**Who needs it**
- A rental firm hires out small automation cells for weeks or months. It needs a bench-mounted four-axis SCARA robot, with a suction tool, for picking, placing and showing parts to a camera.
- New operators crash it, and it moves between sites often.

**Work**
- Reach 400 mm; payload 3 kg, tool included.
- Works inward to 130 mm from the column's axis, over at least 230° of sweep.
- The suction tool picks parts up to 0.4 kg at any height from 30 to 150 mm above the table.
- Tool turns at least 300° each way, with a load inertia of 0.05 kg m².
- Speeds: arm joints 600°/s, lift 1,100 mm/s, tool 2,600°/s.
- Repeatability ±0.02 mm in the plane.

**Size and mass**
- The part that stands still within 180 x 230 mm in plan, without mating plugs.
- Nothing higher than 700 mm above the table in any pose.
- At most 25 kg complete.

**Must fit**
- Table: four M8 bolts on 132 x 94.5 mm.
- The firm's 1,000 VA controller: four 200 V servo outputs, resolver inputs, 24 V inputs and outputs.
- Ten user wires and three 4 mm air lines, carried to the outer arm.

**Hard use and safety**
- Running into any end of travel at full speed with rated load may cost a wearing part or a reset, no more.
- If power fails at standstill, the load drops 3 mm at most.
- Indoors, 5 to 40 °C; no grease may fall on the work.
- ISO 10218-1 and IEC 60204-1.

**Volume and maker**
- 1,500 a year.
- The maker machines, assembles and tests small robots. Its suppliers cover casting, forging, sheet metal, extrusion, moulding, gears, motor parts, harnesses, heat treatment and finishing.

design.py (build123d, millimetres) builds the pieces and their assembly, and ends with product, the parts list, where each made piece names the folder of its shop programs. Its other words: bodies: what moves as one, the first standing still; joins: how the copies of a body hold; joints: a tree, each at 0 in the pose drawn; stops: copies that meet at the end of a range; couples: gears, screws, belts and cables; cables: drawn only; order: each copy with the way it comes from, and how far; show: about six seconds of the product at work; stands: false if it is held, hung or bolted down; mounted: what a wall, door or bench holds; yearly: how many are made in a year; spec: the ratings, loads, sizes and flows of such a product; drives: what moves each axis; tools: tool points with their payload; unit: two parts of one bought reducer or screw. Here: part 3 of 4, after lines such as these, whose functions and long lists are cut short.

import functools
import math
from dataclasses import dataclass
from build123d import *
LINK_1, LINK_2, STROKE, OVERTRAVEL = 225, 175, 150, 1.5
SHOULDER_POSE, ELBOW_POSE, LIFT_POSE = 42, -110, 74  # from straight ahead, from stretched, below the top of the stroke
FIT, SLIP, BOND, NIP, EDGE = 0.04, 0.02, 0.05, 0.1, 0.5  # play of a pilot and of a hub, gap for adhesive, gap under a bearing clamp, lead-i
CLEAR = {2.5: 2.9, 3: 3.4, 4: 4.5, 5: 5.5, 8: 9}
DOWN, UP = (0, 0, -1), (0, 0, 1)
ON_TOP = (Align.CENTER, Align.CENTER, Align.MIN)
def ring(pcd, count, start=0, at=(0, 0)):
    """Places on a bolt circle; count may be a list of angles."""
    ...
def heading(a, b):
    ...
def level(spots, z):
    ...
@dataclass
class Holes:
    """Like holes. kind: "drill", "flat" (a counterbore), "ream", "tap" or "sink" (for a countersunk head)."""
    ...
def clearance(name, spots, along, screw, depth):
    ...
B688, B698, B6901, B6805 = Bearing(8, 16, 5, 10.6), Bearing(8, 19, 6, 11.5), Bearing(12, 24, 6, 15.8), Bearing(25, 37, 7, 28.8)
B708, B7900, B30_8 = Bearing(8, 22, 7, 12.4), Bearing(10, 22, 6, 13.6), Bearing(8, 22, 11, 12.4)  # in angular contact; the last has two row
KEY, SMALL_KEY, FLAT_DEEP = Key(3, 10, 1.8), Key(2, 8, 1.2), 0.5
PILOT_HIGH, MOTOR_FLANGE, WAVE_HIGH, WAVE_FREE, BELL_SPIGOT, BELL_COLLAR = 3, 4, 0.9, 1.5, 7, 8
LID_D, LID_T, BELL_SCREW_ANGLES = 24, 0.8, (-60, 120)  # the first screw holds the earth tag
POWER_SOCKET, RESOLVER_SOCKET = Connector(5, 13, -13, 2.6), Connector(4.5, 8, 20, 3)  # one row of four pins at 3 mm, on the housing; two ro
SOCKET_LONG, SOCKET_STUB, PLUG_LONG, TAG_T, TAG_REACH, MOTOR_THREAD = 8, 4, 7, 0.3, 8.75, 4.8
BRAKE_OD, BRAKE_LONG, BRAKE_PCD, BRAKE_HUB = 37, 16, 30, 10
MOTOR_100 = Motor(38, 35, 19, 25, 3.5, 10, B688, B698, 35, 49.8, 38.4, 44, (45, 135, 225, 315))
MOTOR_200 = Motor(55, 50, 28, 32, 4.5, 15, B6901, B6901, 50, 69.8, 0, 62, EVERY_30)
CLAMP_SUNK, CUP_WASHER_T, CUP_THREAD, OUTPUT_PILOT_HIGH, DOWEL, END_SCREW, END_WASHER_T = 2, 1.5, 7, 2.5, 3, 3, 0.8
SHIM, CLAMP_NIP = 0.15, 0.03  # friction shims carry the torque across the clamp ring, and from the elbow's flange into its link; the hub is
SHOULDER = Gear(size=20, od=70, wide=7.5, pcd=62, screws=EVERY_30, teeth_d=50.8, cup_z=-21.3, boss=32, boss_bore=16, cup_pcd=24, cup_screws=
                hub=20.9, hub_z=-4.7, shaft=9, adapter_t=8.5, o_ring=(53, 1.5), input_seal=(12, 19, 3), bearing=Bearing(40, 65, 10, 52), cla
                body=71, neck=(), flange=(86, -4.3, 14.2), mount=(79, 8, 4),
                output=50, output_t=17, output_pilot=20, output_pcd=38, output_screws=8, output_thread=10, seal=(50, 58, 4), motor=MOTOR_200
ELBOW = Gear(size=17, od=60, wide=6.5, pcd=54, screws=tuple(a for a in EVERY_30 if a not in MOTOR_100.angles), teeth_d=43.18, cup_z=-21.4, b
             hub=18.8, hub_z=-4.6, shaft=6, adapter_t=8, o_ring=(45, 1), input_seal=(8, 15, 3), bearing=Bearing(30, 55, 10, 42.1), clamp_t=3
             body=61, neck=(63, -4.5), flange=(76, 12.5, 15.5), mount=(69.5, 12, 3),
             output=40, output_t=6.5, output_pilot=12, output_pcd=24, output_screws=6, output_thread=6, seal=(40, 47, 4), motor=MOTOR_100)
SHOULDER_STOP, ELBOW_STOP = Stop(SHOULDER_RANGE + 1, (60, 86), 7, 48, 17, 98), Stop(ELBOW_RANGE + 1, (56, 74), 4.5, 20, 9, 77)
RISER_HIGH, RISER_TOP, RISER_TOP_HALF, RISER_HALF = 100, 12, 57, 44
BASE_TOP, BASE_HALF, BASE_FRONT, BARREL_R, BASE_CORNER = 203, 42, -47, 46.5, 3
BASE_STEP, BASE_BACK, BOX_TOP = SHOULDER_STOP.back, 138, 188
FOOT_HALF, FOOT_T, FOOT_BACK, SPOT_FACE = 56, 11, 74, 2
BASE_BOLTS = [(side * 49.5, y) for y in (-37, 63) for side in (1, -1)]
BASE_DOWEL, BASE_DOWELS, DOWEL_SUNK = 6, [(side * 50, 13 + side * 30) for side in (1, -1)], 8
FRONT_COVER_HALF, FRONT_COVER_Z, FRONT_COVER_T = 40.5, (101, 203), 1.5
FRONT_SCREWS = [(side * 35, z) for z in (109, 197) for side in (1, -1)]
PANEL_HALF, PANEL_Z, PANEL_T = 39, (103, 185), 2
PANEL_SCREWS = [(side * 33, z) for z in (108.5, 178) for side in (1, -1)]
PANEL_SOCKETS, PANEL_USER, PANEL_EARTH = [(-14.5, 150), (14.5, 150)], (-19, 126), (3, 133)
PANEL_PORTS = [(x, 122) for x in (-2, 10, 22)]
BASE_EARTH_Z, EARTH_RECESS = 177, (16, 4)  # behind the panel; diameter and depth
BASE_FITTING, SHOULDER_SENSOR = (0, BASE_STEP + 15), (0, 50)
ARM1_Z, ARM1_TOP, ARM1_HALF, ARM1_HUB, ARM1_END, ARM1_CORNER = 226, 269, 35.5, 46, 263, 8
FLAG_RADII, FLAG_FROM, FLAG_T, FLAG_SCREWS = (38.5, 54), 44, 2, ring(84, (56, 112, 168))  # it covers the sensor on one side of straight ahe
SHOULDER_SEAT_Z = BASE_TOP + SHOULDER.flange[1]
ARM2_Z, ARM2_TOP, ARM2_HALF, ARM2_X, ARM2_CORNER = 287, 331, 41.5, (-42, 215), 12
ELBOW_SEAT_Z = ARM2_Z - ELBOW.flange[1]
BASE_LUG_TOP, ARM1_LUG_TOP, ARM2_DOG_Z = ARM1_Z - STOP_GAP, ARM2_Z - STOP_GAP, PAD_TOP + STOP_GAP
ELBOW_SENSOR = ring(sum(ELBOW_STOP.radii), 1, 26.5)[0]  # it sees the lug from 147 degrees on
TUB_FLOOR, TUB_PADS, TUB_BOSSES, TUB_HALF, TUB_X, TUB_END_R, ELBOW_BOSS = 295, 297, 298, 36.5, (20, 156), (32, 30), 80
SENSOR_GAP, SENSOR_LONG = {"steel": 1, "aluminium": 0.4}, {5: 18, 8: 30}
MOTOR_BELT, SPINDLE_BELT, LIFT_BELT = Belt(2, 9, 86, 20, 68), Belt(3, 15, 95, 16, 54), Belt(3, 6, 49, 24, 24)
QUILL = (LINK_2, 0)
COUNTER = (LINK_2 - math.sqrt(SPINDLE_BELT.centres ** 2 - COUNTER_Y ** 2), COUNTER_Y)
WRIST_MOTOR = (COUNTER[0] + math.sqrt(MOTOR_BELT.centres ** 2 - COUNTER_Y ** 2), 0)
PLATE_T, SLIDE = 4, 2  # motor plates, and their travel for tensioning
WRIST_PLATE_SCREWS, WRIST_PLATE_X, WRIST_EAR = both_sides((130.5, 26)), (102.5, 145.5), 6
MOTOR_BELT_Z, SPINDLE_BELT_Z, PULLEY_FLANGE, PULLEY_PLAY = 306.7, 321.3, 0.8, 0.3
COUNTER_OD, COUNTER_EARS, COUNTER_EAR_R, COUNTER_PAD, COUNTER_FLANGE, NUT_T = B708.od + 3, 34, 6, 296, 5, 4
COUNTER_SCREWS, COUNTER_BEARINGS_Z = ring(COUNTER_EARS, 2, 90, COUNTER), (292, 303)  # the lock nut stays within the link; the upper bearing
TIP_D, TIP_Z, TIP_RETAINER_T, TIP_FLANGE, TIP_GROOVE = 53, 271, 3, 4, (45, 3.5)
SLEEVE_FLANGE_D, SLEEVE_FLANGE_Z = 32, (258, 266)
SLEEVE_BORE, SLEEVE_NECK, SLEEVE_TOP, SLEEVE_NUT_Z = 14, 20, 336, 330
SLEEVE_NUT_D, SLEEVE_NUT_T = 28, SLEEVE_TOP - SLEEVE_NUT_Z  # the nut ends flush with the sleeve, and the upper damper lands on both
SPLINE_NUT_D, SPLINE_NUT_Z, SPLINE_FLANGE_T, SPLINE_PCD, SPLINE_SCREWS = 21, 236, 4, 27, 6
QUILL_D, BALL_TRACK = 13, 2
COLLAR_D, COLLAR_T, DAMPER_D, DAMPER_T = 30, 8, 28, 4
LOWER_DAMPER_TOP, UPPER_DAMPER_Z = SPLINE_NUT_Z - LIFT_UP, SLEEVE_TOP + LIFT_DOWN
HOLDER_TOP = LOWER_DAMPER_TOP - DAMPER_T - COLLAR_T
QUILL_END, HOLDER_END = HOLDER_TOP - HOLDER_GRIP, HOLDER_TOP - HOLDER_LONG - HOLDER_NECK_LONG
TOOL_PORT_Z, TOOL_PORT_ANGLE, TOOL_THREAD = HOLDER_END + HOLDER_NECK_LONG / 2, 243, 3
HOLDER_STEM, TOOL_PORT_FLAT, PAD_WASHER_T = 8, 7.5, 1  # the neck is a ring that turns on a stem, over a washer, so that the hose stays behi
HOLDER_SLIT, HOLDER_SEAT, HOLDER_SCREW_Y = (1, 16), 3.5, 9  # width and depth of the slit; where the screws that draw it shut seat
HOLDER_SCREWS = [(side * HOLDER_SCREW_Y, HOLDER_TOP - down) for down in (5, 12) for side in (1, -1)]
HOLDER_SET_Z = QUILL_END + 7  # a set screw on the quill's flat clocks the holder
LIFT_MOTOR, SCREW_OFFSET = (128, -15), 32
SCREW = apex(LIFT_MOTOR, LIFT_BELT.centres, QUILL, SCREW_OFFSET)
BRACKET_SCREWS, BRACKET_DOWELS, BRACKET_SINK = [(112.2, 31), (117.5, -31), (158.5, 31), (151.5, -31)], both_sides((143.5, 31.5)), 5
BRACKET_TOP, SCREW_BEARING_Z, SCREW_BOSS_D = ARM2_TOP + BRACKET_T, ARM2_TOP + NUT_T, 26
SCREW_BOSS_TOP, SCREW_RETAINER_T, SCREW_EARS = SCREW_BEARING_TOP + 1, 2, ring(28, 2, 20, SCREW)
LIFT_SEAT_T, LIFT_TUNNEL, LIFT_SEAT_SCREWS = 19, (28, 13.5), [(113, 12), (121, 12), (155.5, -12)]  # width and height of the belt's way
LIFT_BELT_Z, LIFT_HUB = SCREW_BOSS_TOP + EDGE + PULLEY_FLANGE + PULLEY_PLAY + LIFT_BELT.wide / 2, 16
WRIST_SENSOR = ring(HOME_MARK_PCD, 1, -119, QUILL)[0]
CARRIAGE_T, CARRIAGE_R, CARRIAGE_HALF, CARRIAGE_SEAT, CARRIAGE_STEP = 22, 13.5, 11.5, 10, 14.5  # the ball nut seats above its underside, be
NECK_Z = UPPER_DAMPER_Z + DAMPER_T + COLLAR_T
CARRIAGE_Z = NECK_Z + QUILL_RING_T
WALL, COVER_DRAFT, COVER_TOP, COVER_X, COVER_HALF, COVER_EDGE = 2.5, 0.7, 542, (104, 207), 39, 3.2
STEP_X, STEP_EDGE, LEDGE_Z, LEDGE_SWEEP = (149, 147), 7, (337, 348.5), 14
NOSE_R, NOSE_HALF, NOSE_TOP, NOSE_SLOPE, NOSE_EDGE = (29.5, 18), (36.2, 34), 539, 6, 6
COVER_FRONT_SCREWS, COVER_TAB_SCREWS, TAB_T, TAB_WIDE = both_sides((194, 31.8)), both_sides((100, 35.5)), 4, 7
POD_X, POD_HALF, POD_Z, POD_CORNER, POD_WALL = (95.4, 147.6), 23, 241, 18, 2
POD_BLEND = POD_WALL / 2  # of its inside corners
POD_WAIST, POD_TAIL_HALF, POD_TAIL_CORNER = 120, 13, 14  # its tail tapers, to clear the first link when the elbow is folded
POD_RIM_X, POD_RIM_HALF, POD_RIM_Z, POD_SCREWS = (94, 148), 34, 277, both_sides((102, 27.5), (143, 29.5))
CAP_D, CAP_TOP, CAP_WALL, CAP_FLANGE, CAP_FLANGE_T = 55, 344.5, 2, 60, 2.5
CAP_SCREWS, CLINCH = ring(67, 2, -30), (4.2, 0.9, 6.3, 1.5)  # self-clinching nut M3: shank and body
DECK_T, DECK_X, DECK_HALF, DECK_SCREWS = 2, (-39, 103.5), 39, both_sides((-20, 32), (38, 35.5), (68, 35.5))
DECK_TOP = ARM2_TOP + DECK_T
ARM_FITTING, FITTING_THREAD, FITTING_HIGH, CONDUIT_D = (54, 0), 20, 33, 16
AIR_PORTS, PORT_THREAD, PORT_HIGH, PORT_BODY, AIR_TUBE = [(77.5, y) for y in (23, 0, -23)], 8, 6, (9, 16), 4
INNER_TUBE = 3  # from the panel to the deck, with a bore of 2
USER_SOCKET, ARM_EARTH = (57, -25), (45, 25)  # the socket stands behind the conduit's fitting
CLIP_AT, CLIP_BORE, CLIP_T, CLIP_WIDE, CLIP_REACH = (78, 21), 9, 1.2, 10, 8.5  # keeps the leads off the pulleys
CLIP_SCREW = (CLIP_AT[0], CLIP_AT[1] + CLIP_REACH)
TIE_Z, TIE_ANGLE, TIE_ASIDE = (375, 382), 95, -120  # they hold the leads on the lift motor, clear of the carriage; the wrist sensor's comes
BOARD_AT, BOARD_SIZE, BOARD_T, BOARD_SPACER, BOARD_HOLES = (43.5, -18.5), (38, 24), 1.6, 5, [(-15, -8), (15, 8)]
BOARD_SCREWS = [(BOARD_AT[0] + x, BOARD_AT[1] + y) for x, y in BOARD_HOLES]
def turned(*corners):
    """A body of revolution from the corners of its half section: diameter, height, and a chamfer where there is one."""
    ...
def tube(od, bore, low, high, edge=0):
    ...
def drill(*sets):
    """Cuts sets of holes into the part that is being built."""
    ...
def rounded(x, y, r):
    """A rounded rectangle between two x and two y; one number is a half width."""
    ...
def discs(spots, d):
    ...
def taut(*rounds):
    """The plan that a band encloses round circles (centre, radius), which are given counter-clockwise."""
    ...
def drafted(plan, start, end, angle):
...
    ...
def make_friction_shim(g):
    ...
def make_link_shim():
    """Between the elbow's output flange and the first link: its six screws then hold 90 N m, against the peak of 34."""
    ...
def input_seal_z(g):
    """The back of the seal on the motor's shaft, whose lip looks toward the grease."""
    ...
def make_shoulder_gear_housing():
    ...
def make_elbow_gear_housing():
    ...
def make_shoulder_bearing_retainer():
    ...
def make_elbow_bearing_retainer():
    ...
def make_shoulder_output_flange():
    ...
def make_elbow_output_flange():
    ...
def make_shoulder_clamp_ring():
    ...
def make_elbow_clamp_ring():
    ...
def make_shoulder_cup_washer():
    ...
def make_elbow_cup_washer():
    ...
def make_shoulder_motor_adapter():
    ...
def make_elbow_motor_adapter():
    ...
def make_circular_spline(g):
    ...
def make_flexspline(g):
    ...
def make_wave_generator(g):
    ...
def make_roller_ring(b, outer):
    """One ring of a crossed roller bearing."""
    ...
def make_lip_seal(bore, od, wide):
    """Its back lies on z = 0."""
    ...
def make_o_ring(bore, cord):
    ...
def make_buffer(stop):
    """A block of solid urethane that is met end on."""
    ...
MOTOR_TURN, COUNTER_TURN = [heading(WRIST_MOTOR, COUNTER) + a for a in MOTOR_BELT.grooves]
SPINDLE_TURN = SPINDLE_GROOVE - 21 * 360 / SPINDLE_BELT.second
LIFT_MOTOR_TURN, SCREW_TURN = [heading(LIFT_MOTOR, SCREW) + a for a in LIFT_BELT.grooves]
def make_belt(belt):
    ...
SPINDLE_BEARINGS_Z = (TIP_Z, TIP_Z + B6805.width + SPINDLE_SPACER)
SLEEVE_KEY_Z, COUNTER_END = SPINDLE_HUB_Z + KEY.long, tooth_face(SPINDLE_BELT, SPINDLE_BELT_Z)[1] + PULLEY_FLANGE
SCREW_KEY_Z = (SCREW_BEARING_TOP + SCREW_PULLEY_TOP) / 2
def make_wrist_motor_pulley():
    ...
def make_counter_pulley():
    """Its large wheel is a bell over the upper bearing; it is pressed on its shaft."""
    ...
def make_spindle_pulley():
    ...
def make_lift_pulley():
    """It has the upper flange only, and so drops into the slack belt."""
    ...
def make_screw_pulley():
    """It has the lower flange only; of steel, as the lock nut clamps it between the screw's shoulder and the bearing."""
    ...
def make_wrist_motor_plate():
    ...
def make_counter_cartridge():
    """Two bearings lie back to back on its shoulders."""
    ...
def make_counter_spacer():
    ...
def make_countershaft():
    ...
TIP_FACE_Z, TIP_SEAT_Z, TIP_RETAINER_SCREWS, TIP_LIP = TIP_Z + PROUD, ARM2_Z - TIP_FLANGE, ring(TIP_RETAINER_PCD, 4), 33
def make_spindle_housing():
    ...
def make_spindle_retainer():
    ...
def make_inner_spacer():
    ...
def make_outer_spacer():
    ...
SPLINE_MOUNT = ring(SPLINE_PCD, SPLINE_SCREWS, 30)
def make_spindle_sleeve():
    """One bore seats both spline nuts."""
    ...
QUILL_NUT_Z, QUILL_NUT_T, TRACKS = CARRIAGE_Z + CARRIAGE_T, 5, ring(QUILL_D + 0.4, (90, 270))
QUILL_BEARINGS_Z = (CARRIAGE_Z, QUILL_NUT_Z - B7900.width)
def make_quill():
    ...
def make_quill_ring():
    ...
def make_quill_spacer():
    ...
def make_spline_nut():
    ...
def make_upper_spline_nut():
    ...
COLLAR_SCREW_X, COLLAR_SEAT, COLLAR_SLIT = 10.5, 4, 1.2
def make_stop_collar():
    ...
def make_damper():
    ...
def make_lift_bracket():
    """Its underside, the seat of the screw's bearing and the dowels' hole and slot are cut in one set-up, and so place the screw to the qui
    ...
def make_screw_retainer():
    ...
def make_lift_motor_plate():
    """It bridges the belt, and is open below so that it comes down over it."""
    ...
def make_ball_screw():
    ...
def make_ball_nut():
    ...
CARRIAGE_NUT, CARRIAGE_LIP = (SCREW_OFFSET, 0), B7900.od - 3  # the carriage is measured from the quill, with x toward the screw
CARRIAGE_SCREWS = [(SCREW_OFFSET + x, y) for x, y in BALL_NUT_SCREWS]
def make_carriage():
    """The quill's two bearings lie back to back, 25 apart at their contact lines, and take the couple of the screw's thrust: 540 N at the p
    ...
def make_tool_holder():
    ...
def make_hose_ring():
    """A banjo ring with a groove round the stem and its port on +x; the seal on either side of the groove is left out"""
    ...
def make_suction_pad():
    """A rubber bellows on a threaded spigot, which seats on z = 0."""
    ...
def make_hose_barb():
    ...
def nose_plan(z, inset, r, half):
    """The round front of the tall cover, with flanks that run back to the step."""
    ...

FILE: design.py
def cover_body(inset):
    """The tall cover as a solid, or with an inset the room inside it."""
    low, over, front, slope = ARM2_TOP - inset, COVER_TOP + 3, ARM2_X[1], math.radians(NOSE_SLOPE)
    with BuildPart() as nose:
        loft([nose_plan(low, inset, NOSE_R[0], NOSE_HALF[0]), nose_plan(over, inset, NOSE_R[1], NOSE_HALF[1])], ruled=True)
        split(bisect_by=Plane((STEP_X[1], 0, NOSE_TOP - inset), z_dir=(math.sin(slope), 0, math.cos(slope))), keep=Keep.BOTTOM)
        fillet([e for e in nose.faces().sort_by(Axis.Z)[-1].edges() if e.center().X > STEP_X[1]], NOSE_EDGE - inset)
    with BuildPart() as body:
        add(drafted(beam_plan((COVER_X[0] + inset, COVER_X[1] - inset), COVER_HALF - inset, (0, 7), 5.5 - inset), low, over, COVER_DRAFT))
        foot, head = (STEP_X[0] - inset, LEDGE_Z[1] - inset), (STEP_X[1] - inset, COVER_TOP - inset)
        with BuildSketch(Plane.XZ) as side:  # the ledge sweeps up into the step
            Polygon((COVER_X[0] - 9, low - 9), (front, low - 9), (front, LEDGE_Z[0] - inset), foot, head, (COVER_X[0] - 9, head[1]), align=None)
            fillet(side.vertices().sort_by_distance((*foot, 0))[0], LEDGE_SWEEP + inset)
            fillet(side.vertices().sort_by_distance((*head, 0))[0], STEP_EDGE - inset)
        extrude(amount=2 * COVER_HALF, both=True, mode=Mode.INTERSECT)
        across = [e for e in body.edges() if e.geom_type == GeomType.LINE and abs(e.center().Y) < 1 and e.center().X > COVER_X[0] + 8]
        fillet([e for e in body.edges() if e.bounding_box().min.Z > ARM2_TOP + 1 and e not in across], COVER_EDGE - inset)
        add(nose.part)
    return body.part


def cover_corners():
    """The two front corners of the skirt, filled round the screw pockets."""
    (x, y), r = COVER_FRONT_SCREWS[0], TAB_WIDE / 2 + 2.3
    with BuildPart() as corners:
        for side in (1, -1):
            add(drafted(rounded((x - r, x + 3 * r), tuple(sorted((side * (y - r), side * (y + 3 * r)))), r), ARM2_TOP, LEDGE_Z[1], -1))
    return corners.part


def make_tall_cover():
    (x, y), seat = COVER_TAB_SCREWS[0], ARM2_TOP + TAB_T
    with BuildPart() as room:
        add(cover_body(WALL))
        add(cover_corners(), mode=Mode.SUBTRACT)
    with BuildPart() as cover:
        add(cover_body(0))
        for side in (1, -1):
            add(drafted(rounded((x - TAB_WIDE / 2, COVER_X[0] + 6), (side * y - TAB_WIDE / 2 + 0.2, side * y + TAB_WIDE / 2 - 0.2), 2.5), ARM2_TOP, seat, 1))
        add(room.part, mode=Mode.SUBTRACT)
        with Locations(*level(COVER_FRONT_SCREWS, seat)):
            Cone(TAB_WIDE / 2 - 0.3, TAB_WIDE / 2, LEDGE_Z[1] - seat, align=ON_TOP, mode=Mode.SUBTRACT)
        drill(clearance("screws", level(COVER_FRONT_SCREWS + COVER_TAB_SCREWS, seat), DOWN, 3, TAB_T))
    return cover.part


def pod_plan(inset):
    side = [(POD_X[0], POD_TAIL_HALF), (POD_WAIST, POD_HALF), (POD_X[1], POD_HALF)]
    with BuildSketch() as plan:
        Polygon(*[(x, -y) for x, y in side], *side[::-1], align=None)
        fillet([v for v in plan.vertices() if v.X > POD_X[0] + 1], POD_CORNER)
        fillet([v for v in plan.vertices() if v.X < POD_X[0] + 1], POD_TAIL_CORNER)
        if inset:
            offset(amount=-inset)
    return plan.sketch


def pod_body(inset):
    """The outside, or with an inset the hollow. The cup blends into the rim with an even wall; at both ends the blend runs out in the rim's wall."""
    (rim_back, rim_front), ledge = POD_RIM_X, POD_RIM_Z + inset
    plan = rounded((rim_back + inset, rim_front - inset), POD_RIM_HALF - inset, 4 - inset)
    with BuildPart() as rim:
        add(drafted(plan, ARM2_Z, ledge, 1))
        if inset:
            fillet(rim.edges().group_by(Axis.Z)[0], POD_BLEND)
    with BuildPart() as body:
        add(drafted(pod_plan(inset), ledge, POD_Z + inset, COVER_DRAFT))
        fillet(body.edges().group_by(Axis.Z)[0], 3 - inset)
        add(drafted(pod_plan(-POD_WALL), ARM2_Z, ledge, 1))
        fillet(body.faces().filter_by(Plane.XY).sort_by(Axis.Z)[1].inner_wires()[0].edges(), POD_BLEND + inset)
        add(drafted(plan, ARM2_Z, POD_Z, 1), mode=Mode.INTERSECT)
        add(rim.part)
    return body.part


def make_pod():
    with BuildPart() as pod:
        add(pod_body(0))
        add(pod_body(POD_WALL), mode=Mode.SUBTRACT)
        with Locations(*level(POD_SCREWS, POD_RIM_Z + POD_WALL)):
            Cone(3.4, 3.2, ARM2_Z - POD_RIM_Z - POD_WALL, align=ON_TOP)
        with Locations(*level(POD_SCREWS, POD_RIM_Z)):
            Cone(CLEAR[3] / 2, CLEAR[3] / 2 + 0.15, ARM2_Z - POD_RIM_Z, align=ON_TOP, mode=Mode.SUBTRACT)
    return pod.part

def make_elbow_cap():
    high, taper = CAP_TOP - DECK_TOP, 0.8
    with BuildPart() as cap:
        Cone(CAP_D / 2, CAP_D / 2 - taper, high, align=ON_TOP)
        fillet(cap.edges().group_by(Axis.Z)[-1], 2.5)
        with BuildSketch() as flange:
            Circle(CAP_FLANGE / 2)
            SlotCenterPoint((0, 0), CAP_SCREWS[0], 8)
            fillet([v for v in flange.vertices() if abs(math.hypot(v.X, v.Y) - CAP_FLANGE / 2) < 0.01 and abs(v.Y) > 1], 3)
        extrude(amount=CAP_FLANGE_T)
        add(pocket(discs([(0, 0)], CAP_D - 2 * CAP_WALL + 0.4), 0, high - CAP_WALL, 0.8), mode=Mode.SUBTRACT)
        drill(clearance("screws", level(CAP_SCREWS, 0), UP, 3, CAP_FLANGE_T))
    return cap.part


DECK_HOLES = [Holes("clinch nuts", level(CAP_SCREWS, DECK_T), DOWN, CLINCH[0], DECK_T, through=True)]


def deck_plan():
    (x, y), notch = COVER_TAB_SCREWS[0], TAB_WIDE / 2 + EDGE
    with BuildSketch() as plan:
        add(beam_plan((DECK_X[0], DECK_X[1] + 20), DECK_HALF, (3, 3), ARM2_CORNER - 2.5))
        with Locations((DECK_X[1], 0)):
            Rectangle(40, 3 * DECK_HALF, align=(Align.MIN, Align.CENTER), mode=Mode.SUBTRACT)
        for side in (1, -1):  # for the tabs of the tall cover
            add(rounded((x - notch, x + 20), tuple(sorted((side * (y - notch), side * (y + 20)))), 2), mode=Mode.SUBTRACT)
        for spots, d in (([(0, 0)], CAP_D - 2 * CAP_WALL), (DECK_SCREWS, CLEAR[3]), ([ARM_FITTING], FITTING_THREAD + 0.3), ([USER_SOCKET], 12.3), (AIR_PORTS, PORT_THREAD + 0.3)):
            add(discs(spots, d), mode=Mode.SUBTRACT)
    return plan.sketch


def make_deck():
    return plate(deck_plan(), DECK_T, DECK_HOLES)


def make_junction_board():
    with BuildSketch() as plan:
        Rectangle(*BOARD_SIZE)
        add(discs(BOARD_HOLES, 3.2), mode=Mode.SUBTRACT)
    return plate(plan.sketch, BOARD_T)


# ---------------------------------------------------------------- standard parts

def hexagon(flats, low, high, bore=0):
    with BuildPart() as body:
        with BuildSketch(Plane.XY.offset(low)):
            RegularPolygon(flats / 2, 6, major_radius=False, rotation=30)
            if bore:
                Circle(bore / 2, mode=Mode.SUBTRACT)
        extrude(amount=high - low)
    return body.part


CAP_HEADS = {2.5: (4.5, 2), 3: (5.5, 2.5), 4: (7, 3), 5: (8.5, 4), 8: (13, 6)}  # diameter, key
BUTTON_HEADS = {2.5: (4.7, 1.5), 3: (5.7, 2), 4: (7.6, 2.5)}
SCREWS = {"Base bolt": "ISO4762 M8x20", "Panel screw": "ISO7380 M4x10", "Shoulder mount screw": "ISO4762 M4x25", "Elbow mount screw": "ISO4762 M3x8",
          "Gear screw": "ISO4762 M3x25", "Short gear screw": "ISO4762 M3x20", "Retainer screw": "ISO7380 M2.5x6", "Shoulder cup screw": "ISO4762 M3x20",
          "Elbow cup screw": "ISO4762 M3x16", "Shoulder link screw": "ISO4762 M4x20", "Elbow link screw": "ISO4762 M4x12", "Clip screw": "ISO4762 M3x8",
          "End screw": "ISO4762 M3x6", "Hub set screw": "ISO4026 M3x4", "Flag screw": "ISO7380 M3x8", "Bell screw": "ISO7380 M2.5x6",
          "Brake screw": "ISO4762 M2.5x20", "Motor screw": "ISO4762 M3x8", "Plate screw": "ISO4762 M4x16", "Counter screw": "ISO4762 M4x14", "Spindle screw": "ISO4762 M3x10",
          "Spindle retainer screw": "ISO10642 M2.5x8", "Spline screw": "ISO4762 M2.5x8", "Collar screw": "ISO4762 M3x10", "Bracket screw": "ISO4762 M4x14",
          "Seat screw": "ISO4762 M3x10", "Ball nut screw": "ISO4762 M3x16", "Tool set screw": "ISO4026 M4x6", "Tool clamp screw": "ISO4762 M2.5x10",
          "Cover screw": "ISO7380 M3x8", "Pod screw": "ISO7380 M3x16", "Cap screw": "ISO7380 M3x6", "Board screw": "ISO4762 M3x12", "Earth screw": "ISO7380 M3x6"}


@functools.cache
def make_screw(name):
    standard, size = SCREWS[name].split(" M")
    d, length = map(float, size.split("x"))
    shank = [(0, -length), (d, -length, 0.12 * d)]
    if standard == "ISO4762":
        (head, key), top = CAP_HEADS[d], d
        shape = [(d, 0), (head, 0), (head, top, 0.09 * d)]
    elif standard == "ISO7380":
        (head, key), top = BUTTON_HEADS[d], 0.55 * d
        shape = [(d, 0), (head, 0), (head, 0.15 * top), (0.91 * head, 0.4 * top), (0.7 * head, 0.75 * top), (0.45 * head, top)]
    elif standard == "ISO10642":
        key, top, shape = 0.6 * d, 0, [(d, -0.62 * d), (2.24 * d, 0)]
    else:
        key, top, shape = d / 2, 0, [(d, 0)]
    with BuildPart() as screw:
        add(turned(*shank, *shape, (0, top)))
        add(hexagon(key, top - 0.5 * d, top), mode=Mode.SUBTRACT)
    return screw.part


def make_washer(bore, od, thick):
    return tube(od, bore, 0, thick)


def make_dowel(d, length):
    return turned((0, 0), (d, 0, d / 10), (d, length, d / 10), (0, length))


def make_clinch_nut():
    shank, deep, body, high = CLINCH
    return turned((3, -deep), (shank, -deep), (shank, 0), (body, 0), (body, high), (3, high))


def make_clinch_stud(length):
    return turned((0, 0), (3, 0), (3, length, 0.36), (0, length))


def make_spacer(length):
    return tube(6, 3.2, 0, length, 0.2)


def make_inner_ring(b):
    return tube(b.inner, b.bore, 0, b.width)


def make_outer_ring(b):
    return tube(b.od, b.inner + 0.4, 0, b.width, 0.3)


def make_thin_nut(thread, flats, high):
    return hexagon(flats, 0, high, thread)


def make_bearing_nut(b, flats, nose, high):
    """A lock nut whose nose, on z = 0, bears on the inner ring alone."""
    with BuildPart() as nut:
        add(tube(min(b.inner - 0.2, flats - 0.2), b.bore, 0, nose))
        add(hexagon(flats, nose, high, b.bore))
    return nut.part


def make_sleeve_nut():
    with BuildPart() as nut:
        add(tube(SLEEVE_NUT_D, SLEEVE_NECK, 0, SLEEVE_NUT_T, EDGE))
        with PolarLocations(SLEEVE_NUT_D / 2, 4):
            Box(3, 3, SLEEVE_NUT_T, align=ON_TOP, mode=Mode.SUBTRACT)
    return nut.part


def make_sensor(d):
    """Its face lies on z = 0, and its lead is fixed in its back."""
    return turned((0, 0), (d, 0, 0.3), (d, SENSOR_LONG[d], 0.3), (0, SENSOR_LONG[d]))


FITTING_STUB, SWIVEL_D, SWIVEL_RIM = 6, 18.5, (21, 9, 12)  # the rim's diameter and its two faces


def make_conduit_fitting():
    (rim, low, high), bore = SWIVEL_RIM, CONDUIT_D
    with BuildPart() as fitting:
        add(turned((bore, -FITTING_STUB, EDGE), (FITTING_THREAD, -FITTING_STUB, 1), (FITTING_THREAD, 0), (28, 0), (28, 13), (26, 14), (26, 19), (22, 21.5), (SWIVEL_D + 2 * NIP, 22),
                   (SWIVEL_D + 2 * NIP, high + NIP), (rim + 2 * NIP, high + NIP), (rim + 2 * NIP, low), (bore, low)))
        with Locations((0, 0, 3)), PolarLocations(14, 8):  # grips of the locking ring
            Box(1.6, 3, 10, align=ON_TOP, mode=Mode.SUBTRACT)
    return fitting.part


def make_conduit_swivel():
    """It grips the conduit, and turns freely in the fitting."""
    rim, low, high = SWIVEL_RIM
    return turned((CONDUIT_D, low), (rim, low), (rim, high), (SWIVEL_D, high), (SWIVEL_D, FITTING_HIGH, EDGE), (CONDUIT_D, FITTING_HIGH))


PORT_OUTLET = (-DECK_T - PORT_BODY[1] + PORT_BODY[0] / 2, 6.5)  # height and reach of an elbow's outlet


def make_air_port(elbow=True):
    """A reducing bulkhead union through a panel whose outer face is z = 0."""
    (d, long), tube_d, mouth = PORT_BODY, INNER_TUBE + 0.2, [(0, 0, PORT_HIGH)]
    with BuildPart() as port:
        add(turned((0, -DECK_T - long), (d, -DECK_T - long, 1), (d, -DECK_T), (PORT_THREAD, -DECK_T), (PORT_THREAD, PORT_HIGH - 2.5), (6, PORT_HIGH - 2.5), (6, PORT_HIGH - 1.5),
                   (7.6, PORT_HIGH - 1.5), (7.6, PORT_HIGH, 0.3), (0, PORT_HIGH)))
        if elbow:
            with Locations(Plane((0, 0, PORT_OUTLET[0]), z_dir=(-1, 0, 0))):
                Cylinder(d / 2 - 1, PORT_OUTLET[1], align=ON_TOP)
                Cylinder(tube_d / 2, PORT_OUTLET[1], align=ON_TOP, mode=Mode.SUBTRACT)
        drill(Holes("outer tube", mouth, DOWN, AIR_TUBE + 0.2, 2 * PORT_HIGH), Holes("way", mouth, DOWN, tube_d, PORT_HIGH + (3 - PORT_OUTLET[0] if elbow else DECK_T + long)))
    return port.part


SOCKET_BEHIND = 10


def make_panel_socket(thread, pins):
    """A keyed round socket whose flange seats on z = 0; pins counts the contacts of each circle, from the outside in."""
    with BuildPart() as socket:
        add(turned((0, -SOCKET_BEHIND), (thread - 2, -SOCKET_BEHIND), (thread - 2, -8), (thread, -8, EDGE), (thread, 0), (thread + 4, 0), (thread + 4, 2, EDGE), (thread, 2), (thread, 7, EDGE),
                   (thread - 2, 7), (thread - 2, 2), (thread - 4, 2), (thread - 4, 6), (0, 6)))
        contacts = [at for k, count in enumerate(pins) for at in ring((thread - 6.5) * (1 - k / max(len(pins) - 1, 1)), count)]
        drill(Holes("contacts", level(contacts, 6), DOWN, 1, 4), Holes("key", [(0, thread / 2 - 1.5, 7)], DOWN, 1.4, 5))
    return socket.part


TERMINAL_T, TERMINAL_LONG = 0.75, 9


def make_ring_terminal():
    with BuildPart() as terminal:
        with BuildSketch():
            Circle(2.85)
            Rectangle(5, 2.8, align=(Align.MIN, Align.CENTER))
            Circle(1.6, mode=Mode.SUBTRACT)
        extrude(amount=TERMINAL_T)
        with Locations(Plane((4.2, 0, 1.65), z_dir=(1, 0, 0))):
            add(tube(3.3, 1.8, 0, TERMINAL_LONG - 4.2))
    return terminal.part


def make_p_clip():
    """The leads run along x; the two legs lie on z = 0."""
    r = CLIP_BORE / 2 + CLIP_T
    with BuildPart() as clip:
        with BuildSketch(Plane.YZ):
            Rectangle(CLIP_REACH + 3.5, 2 * CLIP_T, align=(Align.MIN, Align.MIN))
            with Locations((0, r)):
                Circle(r)
                Circle(CLIP_BORE / 2, mode=Mode.SUBTRACT)
        extrude(amount=CLIP_WIDE / 2, both=True)
        drill(clearance("screw", [(0, CLIP_REACH, 0)], UP, 3, 2 * CLIP_T))
    return clip.part


def make_cable_tie():
    """Drawn tight round a motor, the leads on its +x side and one lead aside."""
    r, lobe, reach, thick, wide = MOTOR_100.od / 2, 13, 9, 1, 2.5
    held = taut(((0, 0), r), (ring(2 * r + 2, 1, TIE_ASIDE)[0], 1), ((0, 0), r), ((reach, 0), lobe))
    with BuildPart() as tie:
        with BuildSketch():
            offset(held, thick)
            with PolarLocations(r + 1.5, 1, 130):  # the head
                Rectangle(3.6, 4.5)
            add(held, mode=Mode.SUBTRACT)
        extrude(amount=wide)
    return tie.part


# ---------------------------------------------------------------- places

def sideways(r, z, angle=0):
    """Where a screw stands that points at the axis."""
    return Rot(0, 0, angle) * Pos(r, 0, z) * Rot(0, 90, 0)


OVER, HERE = Rot(180, 0, 0), Location()
ARM1 = Rot(0, 0, SHOULDER_POSE - 90)
ARM2 = ARM1 * Pos(LINK_1, 0, 0) * Rot(0, 0, ELBOW_POSE)
FRONT, BACK = Plane((0, BASE_FRONT, 0), (1, 0, 0), (0, -1, 0)).location, Plane((0, BASE_BACK, 0), (-1, 0, 0), (0, 1, 0)).location
GEAR = {SHOULDER: Pos(0, 0, SHOULDER_SEAT_Z) * Rot(0, 0, -90) * OVER, ELBOW: ARM2 * Pos(0, 0, ELBOW_SEAT_Z)}  # the shoulder motor's sockets face the front window
OUTPUT = {SHOULDER: ARM1 * Pos(0, 0, SHOULDER_SEAT_Z) * OVER, ELBOW: ARM1 * Pos(LINK_1, 0, ELBOW_SEAT_Z)}
LARGE_MOTOR = GEAR[SHOULDER] * Pos(0, 0, SHOULDER.motor_z)
MOTORS = [GEAR[ELBOW] * Pos(0, 0, ELBOW.motor_z), ARM2 * Pos(*WRIST_MOTOR, WRIST_MOTOR_Z) * Rot(0, 180, 0), ARM2 * Pos(*LIFT_MOTOR, LIFT_MOTOR_Z)]  # elbow, wrist, lift
EVERY_MOTOR = [*[(place, MOTOR_100) for place in MOTORS], (LARGE_MOTOR, MOTOR_200)]
SOCKETS = {c: [place * Rot(0, 0, c.angle) * Pos(m.od / 2, 0, m.sockets[c]) * (OVER if place is MOTORS[2] else HERE) for place, m in EVERY_MOTOR] for c in (POWER_SOCKET, RESOLVER_SOCKET)}
TAGS = [place * sideways(m.od / 2, m.bell_z + BELL_SPIGOT / 2, BELL_SCREW_ANGLES[0]) * Rot(0, 0, 90) for place, m in EVERY_MOTOR]
WRIST_PULLEY, COUNTERSHAFT, SPINDLE = [ARM2 * Pos(*at) * Rot(0, 0, a) for at, a in ((WRIST_MOTOR, MOTOR_TURN), (COUNTER, COUNTER_TURN), (QUILL, SPINDLE_TURN))]
LIFT_PULLEY, BALL_SCREW = [ARM2 * Pos(*at) * Rot(0, 0, a) for at, a in ((LIFT_MOTOR, LIFT_MOTOR_TURN), (SCREW, SCREW_TURN))]
CARTRIDGE, FITTINGS = ARM2 * Pos(*COUNTER) * Rot(0, 0, 90), [Pos(*BASE_FITTING, BOX_TOP), ARM2 * Pos(*ARM_FITTING, DECK_TOP)]
TIP, BRAKE = ARM2 * Pos(*QUILL), MOTORS[2] * Pos(0, 0, MOTOR_100.length)
WRIST_SHAFT, LIFT_SHAFT = WRIST_PULLEY * Pos(0, 0, WRIST_MOTOR_Z) * Rot(0, 180, 0), LIFT_PULLEY * Pos(0, 0, LIFT_MOTOR_Z)
PULLEY_ENDS = [WRIST_PULLEY * Pos(0, 0, MOTOR_HUB_TOP), LIFT_PULLEY * Pos(0, 0, LIFT_PULLEY_Z) * OVER]
SMALL_KEYS = [shaft * key_seat(SMALL_KEY, d, z) for shaft, d, z in ((WRIST_SHAFT, PULLEY_SHAFT, WRIST_KEY_Z), (LIFT_SHAFT, B698.bore, LIFT_KEY_Z), (BALL_SCREW, B30_8.bore, SCREW_KEY_Z))]
CARRIAGE = TIP * Pos(0, 0, CARRIAGE_Z) * Rot(0, 0, heading(QUILL, SCREW))
SHOULDER_BUFFERS, ELBOW_BUFFERS = buffer_seats(SHOULDER_STOP, BASE_LUG, BASE_LUG_TOP), buffer_seats(ELBOW_STOP, ARM1 * ARM1_LUG, ARM1_LUG_TOP)
COLLARS = [SPINDLE * Pos(0, 0, z) * Rot(0, 0, -65) for z in (HOLDER_TOP, UPPER_DAMPER_Z + DAMPER_T)]
HOSE_RING = SPINDLE * Rot(0, 0, TOOL_PORT_ANGLE)
TOOL_PORT = HOSE_RING * sideways(TOOL_PORT_FLAT, TOOL_PORT_Z)
FRONT_BEARINGS, REAR_BEARINGS = [[place * Pos(0, 0, z) for place in MOTORS] for z in (MOTOR_100.front - B698.width, MOTOR_100.bell_z)]
SENSOR_Z = {"shoulder": ARM1_Z - FLAG_T - SENSOR_GAP["steel"], "elbow": ARM1_LUG_TOP + SENSOR_GAP["aluminium"], "wrist": SLEEVE_NUT_Z + SENSOR_GAP["aluminium"]}
BASE_SENSOR = Pos(*SHOULDER_SENSOR, SENSOR_Z["shoulder"]) * OVER
EARTHS = [BACK * Pos(0, BASE_EARTH_Z, -EARTH_RECESS[1]) * Rot(0, 0, -90), ARM2 * Pos(*ARM_EARTH, TUB_PADS) * Rot(0, 0, -90),
          BACK * Pos(*PANEL_EARTH) * Rot(0, 0, 180) * OVER]  # base, second link, panel
TIES = [ARM2 * Pos(*LIFT_MOTOR, z) * Rot(0, 0, TIE_ANGLE) for z in TIE_Z]
AIR_SEATS = [(2.8, 3.1), (4.2, 0.1), (2.9, -3)]  # where the three tubes lie in the conduit
ARM_PORTS = [Pos(*at, DECK_TOP) * Rot(0, 0, heading((ARM_FITTING[0] + x, ARM_FITTING[1] + y), at)) for at, (x, y) in zip(AIR_PORTS, AIR_SEATS)]
BOARD_Z = TUB_BOSSES + BOARD_SPACER
BOARD = Pos(*BOARD_AT, BOARD_Z) * Rot(0, 0, 180)


def spread(part, frame, spots, z, turn=HERE):
    return [frame * Pos(x, y, z) * turn * part for x, y in spots]


def screws(name, frame, spots, z, turn=HERE):
    return spread(make_screw(name), frame, spots, z, turn)


def shim_places(g):
    return [OUTPUT[g] * Pos(0, 0, z - SHIM) for z in (g.clamp_z - CLAMP_SUNK, g.cup_z)]


def belt_place(belt, first, second, mid):
    return ARM2 * Pos(*first, mid - belt.wide / 2) * Rot(0, 0, heading(first, second))


def each(places, part):
    return [place * part for place in places]


if __name__ == "__main__":
    assembly = Compound(children=[
        make_riser(),  # Riser-1
        make_base(),  # Base-1
        *spread(make_dowel(BASE_DOWEL, 2 * DOWEL_SUNK), HERE, BASE_DOWELS, RISER_HIGH - DOWEL_SUNK),  # Base dowel
        *screws("Base bolt", HERE, BASE_BOLTS, FOOT_TOP - SPOT_FACE),  # Base bolt
        FRONT * make_front_cover(),  # Front cover-1
        BACK * make_connector_panel(),  # Connector panel-1
        *screws("Panel screw", FRONT, FRONT_SCREWS, FRONT_COVER_T),  # Panel screw
        *screws("Panel screw", BACK, PANEL_SCREWS, PANEL_T),  # Panel screw
        BACK * Pos(*PANEL_SOCKETS[0], PANEL_T) * make_panel_socket(20, (12, 6, 1)),  # Power socket-1
        BACK * Pos(*PANEL_SOCKETS[1], PANEL_T) * make_panel_socket(20, (18, 12, 6, 1)),  # Signal socket-1
        *each([BACK * Pos(*PANEL_USER, PANEL_T), ARM2 * Pos(*USER_SOCKET, DECK_TOP)], make_panel_socket(12, (10,))),  # User socket
        *each([*[BACK * Pos(*at) * OVER for at in PANEL_SOCKETS], ARM2 * Pos(*ARM_FITTING, ARM2_TOP) * OVER], make_thin_nut(20, 24, 3)),  # Gland nut
        *each([BACK * Pos(*PANEL_USER) * OVER, ARM2 * Pos(*USER_SOCKET, ARM2_TOP) * OVER], make_thin_nut(12, 15, 2.5)),  # User socket nut
        *spread(make_air_port(False), BACK, PANEL_PORTS, PANEL_T),  # Air inlet
        *spread(make_thin_nut(PORT_THREAD, 10, 2), BACK, PANEL_PORTS, PANEL_T),  # Air port nut
        *each(EARTHS, make_ring_terminal()),  # Earth terminal
        *each([place * Pos(0, 0, TERMINAL_T) for place in EARTHS[:2]], make_screw("Earth screw")),  # Earth screw
        EARTHS[2] * Pos(0, 0, -PANEL_T) * make_clinch_stud(6),  # Earth stud-1
        EARTHS[2] * Pos(0, 0, TERMINAL_T) * make_thin_nut(3, 5.5, 2.4),  # Earth nut-1
        *each(FITTINGS, make_conduit_fitting()),  # Conduit fitting
        *each(FITTINGS, make_conduit_swivel()),  # Conduit swivel
        *each(SHOULDER_BUFFERS, make_buffer(SHOULDER_STOP)),  # Shoulder buffer
        BASE_SENSOR * make_sensor(8),  # Shoulder sensor-1
        Pos(*SHOULDER_SENSOR, BASE_TOP) * Rot(0, 0, 30) * make_thin_nut(8, 13, 4),  # Shoulder sensor nut-1

        *each(MOTORS, make_motor_housing()),  # Motor housing
        *each(MOTORS, make_motor_bell()),  # Motor bell
        *each(MOTORS, make_stator(MOTOR_100)),  # Stator
        *each(MOTORS, make_windings(MOTOR_100)),  # Stator windings
        *each(MOTORS, make_rotor(MOTOR_100)),  # Rotor
        *each([place * Pos(0, 0, MOTOR_100.bell_z + B688.width) for place in MOTORS], make_wave_washer(15.6, 12.8, 0.2)),  # Wave washer
        *each(FRONT_BEARINGS, make_outer_ring(B698)),  # Front bearing outer ring
        *each(FRONT_BEARINGS, make_inner_ring(B698)),  # Front bearing inner ring
        *each(REAR_BEARINGS, make_outer_ring(B688)),  # Bearing outer ring
        *each(REAR_BEARINGS, make_inner_ring(B688)),  # Bearing inner ring
        LARGE_MOTOR * make_large_motor_housing(),  # Large motor housing-1
        LARGE_MOTOR * make_large_motor_bell(),  # Large motor bell-1
        LARGE_MOTOR * make_stator(MOTOR_200),  # Large stator-1
        LARGE_MOTOR * make_windings(MOTOR_200),  # Large stator windings-1
        LARGE_MOTOR * make_rotor(MOTOR_200),  # Large rotor-1
        LARGE_MOTOR * Pos(0, 0, MOTOR_200.bell_z + B6901.width) * make_wave_washer(23.6, 19.5, 0.25),  # Large wave washer-1
        *each([LARGE_MOTOR * Pos(0, 0, z) for z in (MOTOR_200.front - B6901.width, MOTOR_200.bell_z)], make_outer_ring(B6901)),  # Large bearing outer ring
        *each([LARGE_MOTOR * Pos(0, 0, z) for z in (MOTOR_200.front - B6901.width, MOTOR_200.bell_z)], make_inner_ring(B6901)),  # Large bearing inner ring
        MOTORS[0] * make_elbow_motor_shaft(),  # Elbow motor shaft-1
        WRIST_SHAFT * make_wrist_motor_shaft(),  # Wrist motor shaft-1
        LIFT_SHAFT * make_lift_motor_shaft(),  # Lift motor shaft-1
        LARGE_MOTOR * make_shoulder_motor_shaft(),  # Shoulder motor shaft-1
        *each([place * Pos(0, 0, m.resolver_z) for place, m in EVERY_MOTOR], make_resolver_stator()),  # Resolver stator
        *each([place * Pos(0, 0, m.resolver_z) for place, m in EVERY_MOTOR], make_resolver_rotor()),  # Resolver rotor
        *each(TAGS, make_earth_tag()),  # Earth tag
        *each([place * sideways(m.od / 2 + under, m.bell_z + BELL_SPIGOT / 2, a) for place, m in EVERY_MOTOR for a, under in zip(BELL_SCREW_ANGLES, (TAG_T, 0))], make_screw("Bell screw")),  # Bell screw
        *each([place * Pos(0, 0, m.length - LID_T) for place, m in EVERY_MOTOR if place is not MOTORS[2]], make_motor_lid()),  # Motor lid
        *each(SOCKETS[POWER_SOCKET], make_motor_socket(POWER_SOCKET)),  # Motor socket
        *each(SOCKETS[POWER_SOCKET], make_motor_plug(POWER_SOCKET)),  # Motor plug
        *each(SOCKETS[RESOLVER_SOCKET], make_motor_socket(RESOLVER_SOCKET)),  # Resolver socket
        *each(SOCKETS[RESOLVER_SOCKET], make_motor_plug(RESOLVER_SOCKET)),  # Resolver plug
        BRAKE * make_brake(),  # Brake-1
        LIFT_SHAFT * Pos(0, 0, MOTOR_100.length) * make_brake_disc(),  # Brake disc-1
        *screws("Brake screw", BRAKE, BRAKE_SCREWS, BRAKE_LONG),  # Brake screw

        GEAR[SHOULDER] * make_shoulder_gear_housing(),  # Shoulder gear housing-1
        GEAR[SHOULDER] * make_shoulder_bearing_retainer(),  # Shoulder bearing retainer-1
        GEAR[SHOULDER] * make_shoulder_motor_adapter(),  # Shoulder motor adapter-1
        GEAR[SHOULDER] * Pos(0, 0, SHOULDER.retainer_z + 0.3) * make_lip_seal(*SHOULDER.seal),  # Shoulder lip seal-1
        GEAR[SHOULDER] * Pos(0, 0, input_seal_z(SHOULDER)) * OVER * make_lip_seal(*SHOULDER.input_seal),  # Shoulder input seal-1
        *each([GEAR[SHOULDER] * Pos(0, 0, z) for z in (-o_ring_step(SHOULDER)[1] / 2, SHOULDER.wide + o_ring_step(SHOULDER)[1] / 2)], make_o_ring(*SHOULDER.o_ring)),  # Shoulder O-ring
        GEAR[SHOULDER] * Pos(0, 0, SHOULDER.bearing_z) * make_roller_ring(SHOULDER.bearing, True),  # Shoulder bearing outer ring-1
        OUTPUT[SHOULDER] * Pos(0, 0, SHOULDER.bearing_z) * make_roller_ring(SHOULDER.bearing, False),  # Shoulder bearing inner ring-1
        GEAR[SHOULDER] * make_circular_spline(SHOULDER),  # Shoulder circular spline-1
        OUTPUT[SHOULDER] * make_flexspline(SHOULDER),  # Shoulder flexspline-1
        GEAR[SHOULDER] * make_wave_generator(SHOULDER),  # Shoulder wave generator-1
        OUTPUT[SHOULDER] * make_shoulder_output_flange(),  # Shoulder output flange-1
        OUTPUT[SHOULDER] * make_shoulder_clamp_ring(),  # Shoulder clamp ring-1
        *each(shim_places(SHOULDER), make_friction_shim(SHOULDER)),  # Shoulder friction shim
        OUTPUT[SHOULDER] * Pos(0, 0, SHOULDER.boss_z) * make_shoulder_cup_washer(),  # Shoulder cup washer-1
        *screws("Shoulder cup screw", OUTPUT[SHOULDER], cup_screws(SHOULDER), SHOULDER.boss_z + CUP_WASHER_T),  # Shoulder cup screw
        *screws("Gear screw", GEAR[SHOULDER], spline_screws(SHOULDER), SHOULDER.motor_z + MOTOR_FLANGE),  # Gear screw
        *screws("Shoulder mount screw", GEAR[SHOULDER], SHOULDER_MOUNT, SHOULDER.flange[1], OVER),  # Shoulder mount screw
        *spread(make_dowel(DOWEL, 8), OUTPUT[SHOULDER], SHOULDER.dowel, SHOULDER.output_z - 4),  # Link dowel
        GEAR[SHOULDER] * Pos(0, 0, SHOULDER.hub_z) * OVER * make_washer(3.7, 11, END_WASHER_T),  # Shoulder end washer-1
        *each([GEAR[g] * Pos(0, 0, g.hub_z - END_WASHER_T) * OVER for g in (SHOULDER, ELBOW)], make_screw("End screw")),  # End screw
        *each([LARGE_MOTOR * key_seat(KEY, SHOULDER.shaft, KEY_Z), SPINDLE * key_seat(KEY, SLEEVE_NECK, SLEEVE_KEY_Z)], make_key(KEY)),  # Key
        *each([LARGE_MOTOR * sideways((SHOULDER.shaft - SLIP) / 2 + 4, gear_shaft_end(SHOULDER)[2], a) for a in (0, -90)], make_screw("Hub set screw")),  # Hub set screw

        GEAR[ELBOW] * make_elbow_gear_housing(),  # Elbow gear housing-1
        GEAR[ELBOW] * make_elbow_bearing_retainer(),  # Elbow bearing retainer-1
        GEAR[ELBOW] * make_elbow_motor_adapter(),  # Elbow motor adapter-1
        GEAR[ELBOW] * Pos(0, 0, ELBOW.retainer_z + 0.3) * make_lip_seal(*ELBOW.seal),  # Elbow lip seal-1
        GEAR[ELBOW] * Pos(0, 0, input_seal_z(ELBOW)) * OVER * make_lip_seal(*ELBOW.input_seal),  # Elbow input seal-1
        *each([GEAR[ELBOW] * Pos(0, 0, z) for z in (-o_ring_step(ELBOW)[1] / 2, ELBOW.wide + o_ring_step(ELBOW)[1] / 2)], make_o_ring(*ELBOW.o_ring)),  # Elbow O-ring
        GEAR[ELBOW] * Pos(0, 0, ELBOW.bearing_z) * make_roller_ring(ELBOW.bearing, True),  # Elbow bearing outer ring-1
        OUTPUT[ELBOW] * Pos(0, 0, ELBOW.bearing_z) * make_roller_ring(ELBOW.bearing, False),  # Elbow bearing inner ring-1
        GEAR[ELBOW] * make_circular_spline(ELBOW),  # Elbow circular spline-1
        OUTPUT[ELBOW] * make_flexspline(ELBOW),  # Elbow flexspline-1
        GEAR[ELBOW] * make_wave_generator(ELBOW),  # Elbow wave generator-1
        OUTPUT[ELBOW] * make_elbow_output_flange(),  # Elbow output flange-1
        OUTPUT[ELBOW] * make_elbow_clamp_ring(),  # Elbow clamp ring-1
        *each(shim_places(ELBOW), make_friction_shim(ELBOW)),  # Elbow friction shim
        OUTPUT[ELBOW] * Pos(0, 0, ELBOW.boss_z) * make_elbow_cup_washer(),  # Elbow cup washer-1
        *screws("Elbow cup screw", OUTPUT[ELBOW], cup_screws(ELBOW), ELBOW.boss_z + CUP_WASHER_T),  # Elbow cup screw
        *screws("Elbow mount screw", GEAR[ELBOW], ELBOW_MOUNT, ELBOW.flange[1], OVER),  # Elbow mount screw
        *spread(make_dowel(DOWEL, 8), OUTPUT[ELBOW], ELBOW.dowel, ELBOW.output_z - 4),  # Link dowel
        GEAR[ELBOW] * Pos(0, 0, ELBOW.hub_z) * OVER * make_washer(3.2, 9, END_WASHER_T),  # Elbow end washer-1
        *each([MOTORS[0] * sideways(r + 4, gear_shaft_end(ELBOW)[2], a) for r, a in ((ELBOW.shaft / 2 - FLAT_DEEP, 0), ((ELBOW.shaft - SLIP) / 2, -90))], make_screw("Hub set screw")),  # Hub set screw
        *screws("Short gear screw", GEAR[ELBOW], spline_screws(ELBOW), ELBOW.motor_z),  # Short gear screw

        ARM1 * make_first_link(),  # First link-1
        *screws("Shoulder link screw", ARM1, SHOULDER_LINK_SCREWS, ARM1_TOP - SHOULDER_SINK),  # Shoulder link screw
        OUTPUT[ELBOW] * make_link_shim(),  # Link shim-1
        *spread(make_washer(4.3, 9, WASHER_T), ARM1, ELBOW_LINK_SCREWS, ARM1_Z + ELBOW_SINK, OVER),  # Link washer
        *screws("Elbow link screw", ARM1, ELBOW_LINK_SCREWS, ARM1_Z + ELBOW_SINK - WASHER_T, OVER),  # Elbow link screw
        ARM1 * Pos(0, 0, ARM1_Z - FLAG_T) * make_home_flag(),  # Home flag-1
        *screws("Flag screw", ARM1, FLAG_SCREWS, ARM1_Z - FLAG_T, OVER),  # Flag screw
        *each(ELBOW_BUFFERS, make_buffer(ELBOW_STOP)),  # Elbow buffer
        ARM2 * make_second_link(),  # Second link-1
        *each([ARM2 * Pos(*ELBOW_SENSOR, SENSOR_Z["elbow"]), ARM2 * Pos(*WRIST_SENSOR, SENSOR_Z["wrist"])], make_sensor(5)),  # Home sensor
        *each([ARM2 * Pos(*ELBOW_SENSOR, TUB_FLOOR), ARM2 * Pos(*WRIST_SENSOR, BRACKET_TOP)], make_thin_nut(5, 7, 2.5)),  # Home sensor nut

        ARM2 * Pos(0, 0, TUB_PADS) * make_wrist_motor_plate(),  # Wrist motor plate-1
        *spread(make_washer(4.3, 9, WASHER_T), ARM2, TENSION_SLOTS, ARM2_Z, OVER),  # Slot washer
        *screws("Plate screw", ARM2, WRIST_PLATE_SCREWS, ARM2_Z - WASHER_T, OVER),  # Plate screw
        *[screw for place in MOTORS for screw in screws("Motor screw", place, ring(MOTOR_100.pcd, MOTOR_100.angles), MOTOR_FLANGE)],  # Motor screw
        WRIST_PULLEY * make_wrist_motor_pulley(),  # Wrist motor pulley-1
        COUNTERSHAFT * make_counter_pulley(),  # Counter pulley-1
        SPINDLE * make_spindle_pulley(),  # Spindle pulley-1
        LIFT_PULLEY * make_lift_pulley(),  # Lift pulley-1
        BALL_SCREW * make_screw_pulley(),  # Screw pulley-1
        *each(SMALL_KEYS, make_key(SMALL_KEY)),  # Small key
        *each(PULLEY_ENDS, make_washer(3.7, 11, END_WASHER_T)),  # Pulley washer
        *each([place * Pos(0, 0, END_WASHER_T) for place in PULLEY_ENDS], make_screw("End screw")),  # End screw
        belt_place(MOTOR_BELT, WRIST_MOTOR, COUNTER, MOTOR_BELT_Z) * make_belt(MOTOR_BELT),  # Motor belt-1
        belt_place(SPINDLE_BELT, COUNTER, QUILL, SPINDLE_BELT_Z) * make_belt(SPINDLE_BELT),  # Spindle belt-1
        belt_place(LIFT_BELT, LIFT_MOTOR, SCREW, LIFT_BELT_Z) * make_belt(LIFT_BELT),  # Lift belt-1
        CARTRIDGE * make_counter_cartridge(),  # Counter cartridge-1
        *each([CARTRIDGE * Pos(0, 0, z) for z in COUNTER_BEARINGS_Z], make_outer_ring(B708)),  # Counter bearing outer ring
        *each([CARTRIDGE * Pos(0, 0, z) for z in COUNTER_BEARINGS_Z], make_inner_ring(B708)),  # Counter bearing inner ring
        CARTRIDGE * Pos(0, 0, COUNTER_BEARINGS_Z[0] + B708.width) * make_counter_spacer(),  # Counter spacer-1
        COUNTERSHAFT * make_countershaft(),  # Countershaft-1
        *each([COUNTERSHAFT * Pos(0, 0, COUNTER_BEARINGS_Z[0]) * OVER, BALL_SCREW * Pos(0, 0, SCREW_BEARING_Z) * OVER], make_bearing_nut(B708, 11, EDGE, NUT_T)),  # Bearing nut
        *screws("Counter screw", ARM2, COUNTER_SCREWS, ARM2_Z - WASHER_T, OVER),  # Counter screw
        TIP * make_spindle_housing(),  # Spindle housing-1
        TIP * Pos(0, 0, TIP_Z - TIP_RETAINER_T) * make_spindle_retainer(),  # Spindle retainer-1
        *screws("Spindle screw", TIP, TIP_MOUNT, TIP_SEAT_Z, OVER),  # Spindle screw
        *screws("Spindle retainer screw", TIP, TIP_RETAINER_SCREWS, TIP_Z - TIP_RETAINER_T, OVER),  # Spindle retainer screw
        *each([TIP * Pos(0, 0, z) for z in SPINDLE_BEARINGS_Z], make_outer_ring(B6805)),  # Spindle bearing outer ring
        *each([TIP * Pos(0, 0, z) for z in SPINDLE_BEARINGS_Z], make_inner_ring(B6805)),  # Spindle bearing inner ring
        TIP * Pos(0, 0, TIP_Z + B6805.width) * make_outer_spacer(),  # Outer spacer-1
        TIP * Pos(0, 0, TIP_Z + B6805.width) * make_inner_spacer(),  # Inner spacer-1
        SPINDLE * make_spindle_sleeve(),  # Spindle sleeve-1
        SPINDLE * Pos(0, 0, SLEEVE_NUT_Z) * make_sleeve_nut(),  # Sleeve nut-1
        SPINDLE * make_spline_nut(),  # Spline nut-1
        SPINDLE * make_upper_spline_nut(),  # Upper spline nut-1
        *screws("Spline screw", SPINDLE, SPLINE_MOUNT, SLEEVE_FLANGE_Z[0] - SPLINE_FLANGE_T, OVER),  # Spline screw
        SPINDLE * make_quill(),  # Quill-1
        *each(COLLARS, make_stop_collar()),  # Stop collar
        *each([place * Pos(COLLAR_SCREW_X, COLLAR_SEAT, COLLAR_T / 2) * Rot(-90, 0, 0) for place in COLLARS], make_screw("Collar screw")),  # Collar screw
        *each([SPINDLE * Pos(0, 0, z) for z in (LOWER_DAMPER_TOP - DAMPER_T, UPPER_DAMPER_Z)], make_damper()),  # Damper

        ARM2 * Pos(0, 0, ARM2_TOP) * make_lift_bracket(),  # Lift bracket-1
        *spread(make_dowel(DOWEL, 8), ARM2, BRACKET_DOWELS, ARM2_TOP - 4),  # Link dowel
        *screws("Bracket screw", ARM2, BRACKET_SCREWS, BRACKET_TOP - BRACKET_SINK),  # Bracket screw
        ARM2 * Pos(*SCREW, SCREW_BEARING_Z) * make_outer_ring(B30_8),  # Screw bearing outer ring-1
        ARM2 * Pos(*SCREW, SCREW_BEARING_Z) * make_inner_ring(B30_8),  # Screw bearing inner ring-1
        ARM2 * Pos(0, 0, SCREW_BEARING_Z - SCREW_RETAINER_T) * make_screw_retainer(),  # Screw retainer-1
        *screws("Retainer screw", ARM2, SCREW_EARS, SCREW_BEARING_Z - SCREW_RETAINER_T, OVER),  # Retainer screw
        ARM2 * Pos(0, 0, BRACKET_TOP) * make_lift_motor_plate(),  # Lift motor plate-1
        *spread(make_washer(3.2, 6, 0.5), ARM2, LIFT_SEAT_SCREWS, BRACKET_TOP + PLATE_T),  # Washer
        *screws("Seat screw", ARM2, LIFT_SEAT_SCREWS, BRACKET_TOP + PLATE_T + 0.5),  # Seat screw
        BALL_SCREW * make_ball_screw(),  # Ball screw-1
        CARRIAGE * Pos(*CARRIAGE_NUT, CARRIAGE_SEAT) * make_ball_nut(),  # Ball nut-1
        *screws("Ball nut screw", CARRIAGE, CARRIAGE_SCREWS, CARRIAGE_T),  # Ball nut screw
        CARRIAGE * make_carriage(),  # Carriage-1
        *each([TIP * Pos(0, 0, z) for z in QUILL_BEARINGS_Z], make_outer_ring(B7900)),  # Quill bearing outer ring
        *each([TIP * Pos(0, 0, z) for z in QUILL_BEARINGS_Z], make_inner_ring(B7900)),  # Quill bearing inner ring
        TIP * Pos(0, 0, CARRIAGE_Z + B7900.width) * make_quill_spacer(),  # Quill spacer-1
        TIP * Pos(0, 0, NECK_Z) * make_quill_ring(),  # Quill ring-1
        SPINDLE * Pos(0, 0, QUILL_NUT_Z) * make_bearing_nut(B7900, 14, 1, QUILL_NUT_T),  # Quill nut-1

        SPINDLE * make_tool_holder(),  # Tool holder-1
        SPINDLE * sideways(QUILL_D / 2 - FLAT_DEEP + 6, HOLDER_SET_Z) * make_screw("Tool set screw"),  # Tool set screw-1
        *each([SPINDLE * Pos(0, y) * sideways(HOLDER_SEAT, z, 180) for y, z in HOLDER_SCREWS], make_screw("Tool clamp screw")),  # Tool clamp screw
        HOSE_RING * make_hose_ring(),  # Hose ring-1
        TOOL_PORT * make_hose_barb(),  # Hose barb-1
        SPINDLE * Pos(0, 0, HOLDER_END - PAD_WASHER_T) * make_washer(5.3, 10, PAD_WASHER_T),  # Pad washer-1
        SPINDLE * Pos(0, 0, HOLDER_END - PAD_WASHER_T) * make_suction_pad(),  # Suction pad-1

        ARM2 * BOARD * make_junction_board(),  # Junction board-1
        *spread(make_spacer(BOARD_SPACER), ARM2, BOARD_SCREWS, TUB_BOSSES),  # Board spacer
        *screws("Board screw", ARM2, BOARD_SCREWS, BOARD_Z + BOARD_T),  # Board screw
        ARM2 * Pos(*CLIP_AT, TUB_PADS) * make_p_clip(),  # Cable clip-1
        *screws("Clip screw", ARM2, [CLIP_SCREW], TUB_PADS + 2 * CLIP_T),  # Clip screw
        *each(TIES, make_cable_tie()),  # Cable tie
        ARM2 * Pos(0, 0, ARM2_TOP) * make_deck(),  # Deck-1
        *spread(make_clinch_nut(), ARM2, CAP_SCREWS, ARM2_TOP, OVER),  # Clinch nut
        ARM2 * ARM_PORTS[0] * make_air_port(),  # Red air port-1
        ARM2 * ARM_PORTS[1] * make_air_port(),  # Blue air port-1
        ARM2 * ARM_PORTS[2] * make_air_port(),  # Black air port-1
        *spread(make_thin_nut(PORT_THREAD, 10, 2), ARM2, AIR_PORTS, DECK_TOP),  # Air port nut
        ARM2 * Pos(0, 0, DECK_TOP) * make_elbow_cap(),  # Elbow cap-1
        *screws("Cap screw", ARM2, CAP_SCREWS, DECK_TOP + CAP_FLANGE_T),  # Cap screw
        ARM2 * make_tall_cover(),  # Tall cover-1
        *screws("Cover screw", ARM2, COVER_FRONT_SCREWS + COVER_TAB_SCREWS, ARM2_TOP + TAB_T),  # Cover screw
        *screws("Cover screw", ARM2, DECK_SCREWS, DECK_TOP),  # Cover screw
        ARM2 * make_pod(),  # Pod-1
        *screws("Pod screw", ARM2, POD_SCREWS, POD_RIM_Z, OVER),  # Pod screw
    ])


# ---------------------------------------------------------------- the product

def point(frame, *at):
    return [round(v, 3) for v in (frame * Pos(*at)).position]


def vector(frame, *along):
    return [round(v, 4) for v in (frame * Pos(*along)).position - frame.position]
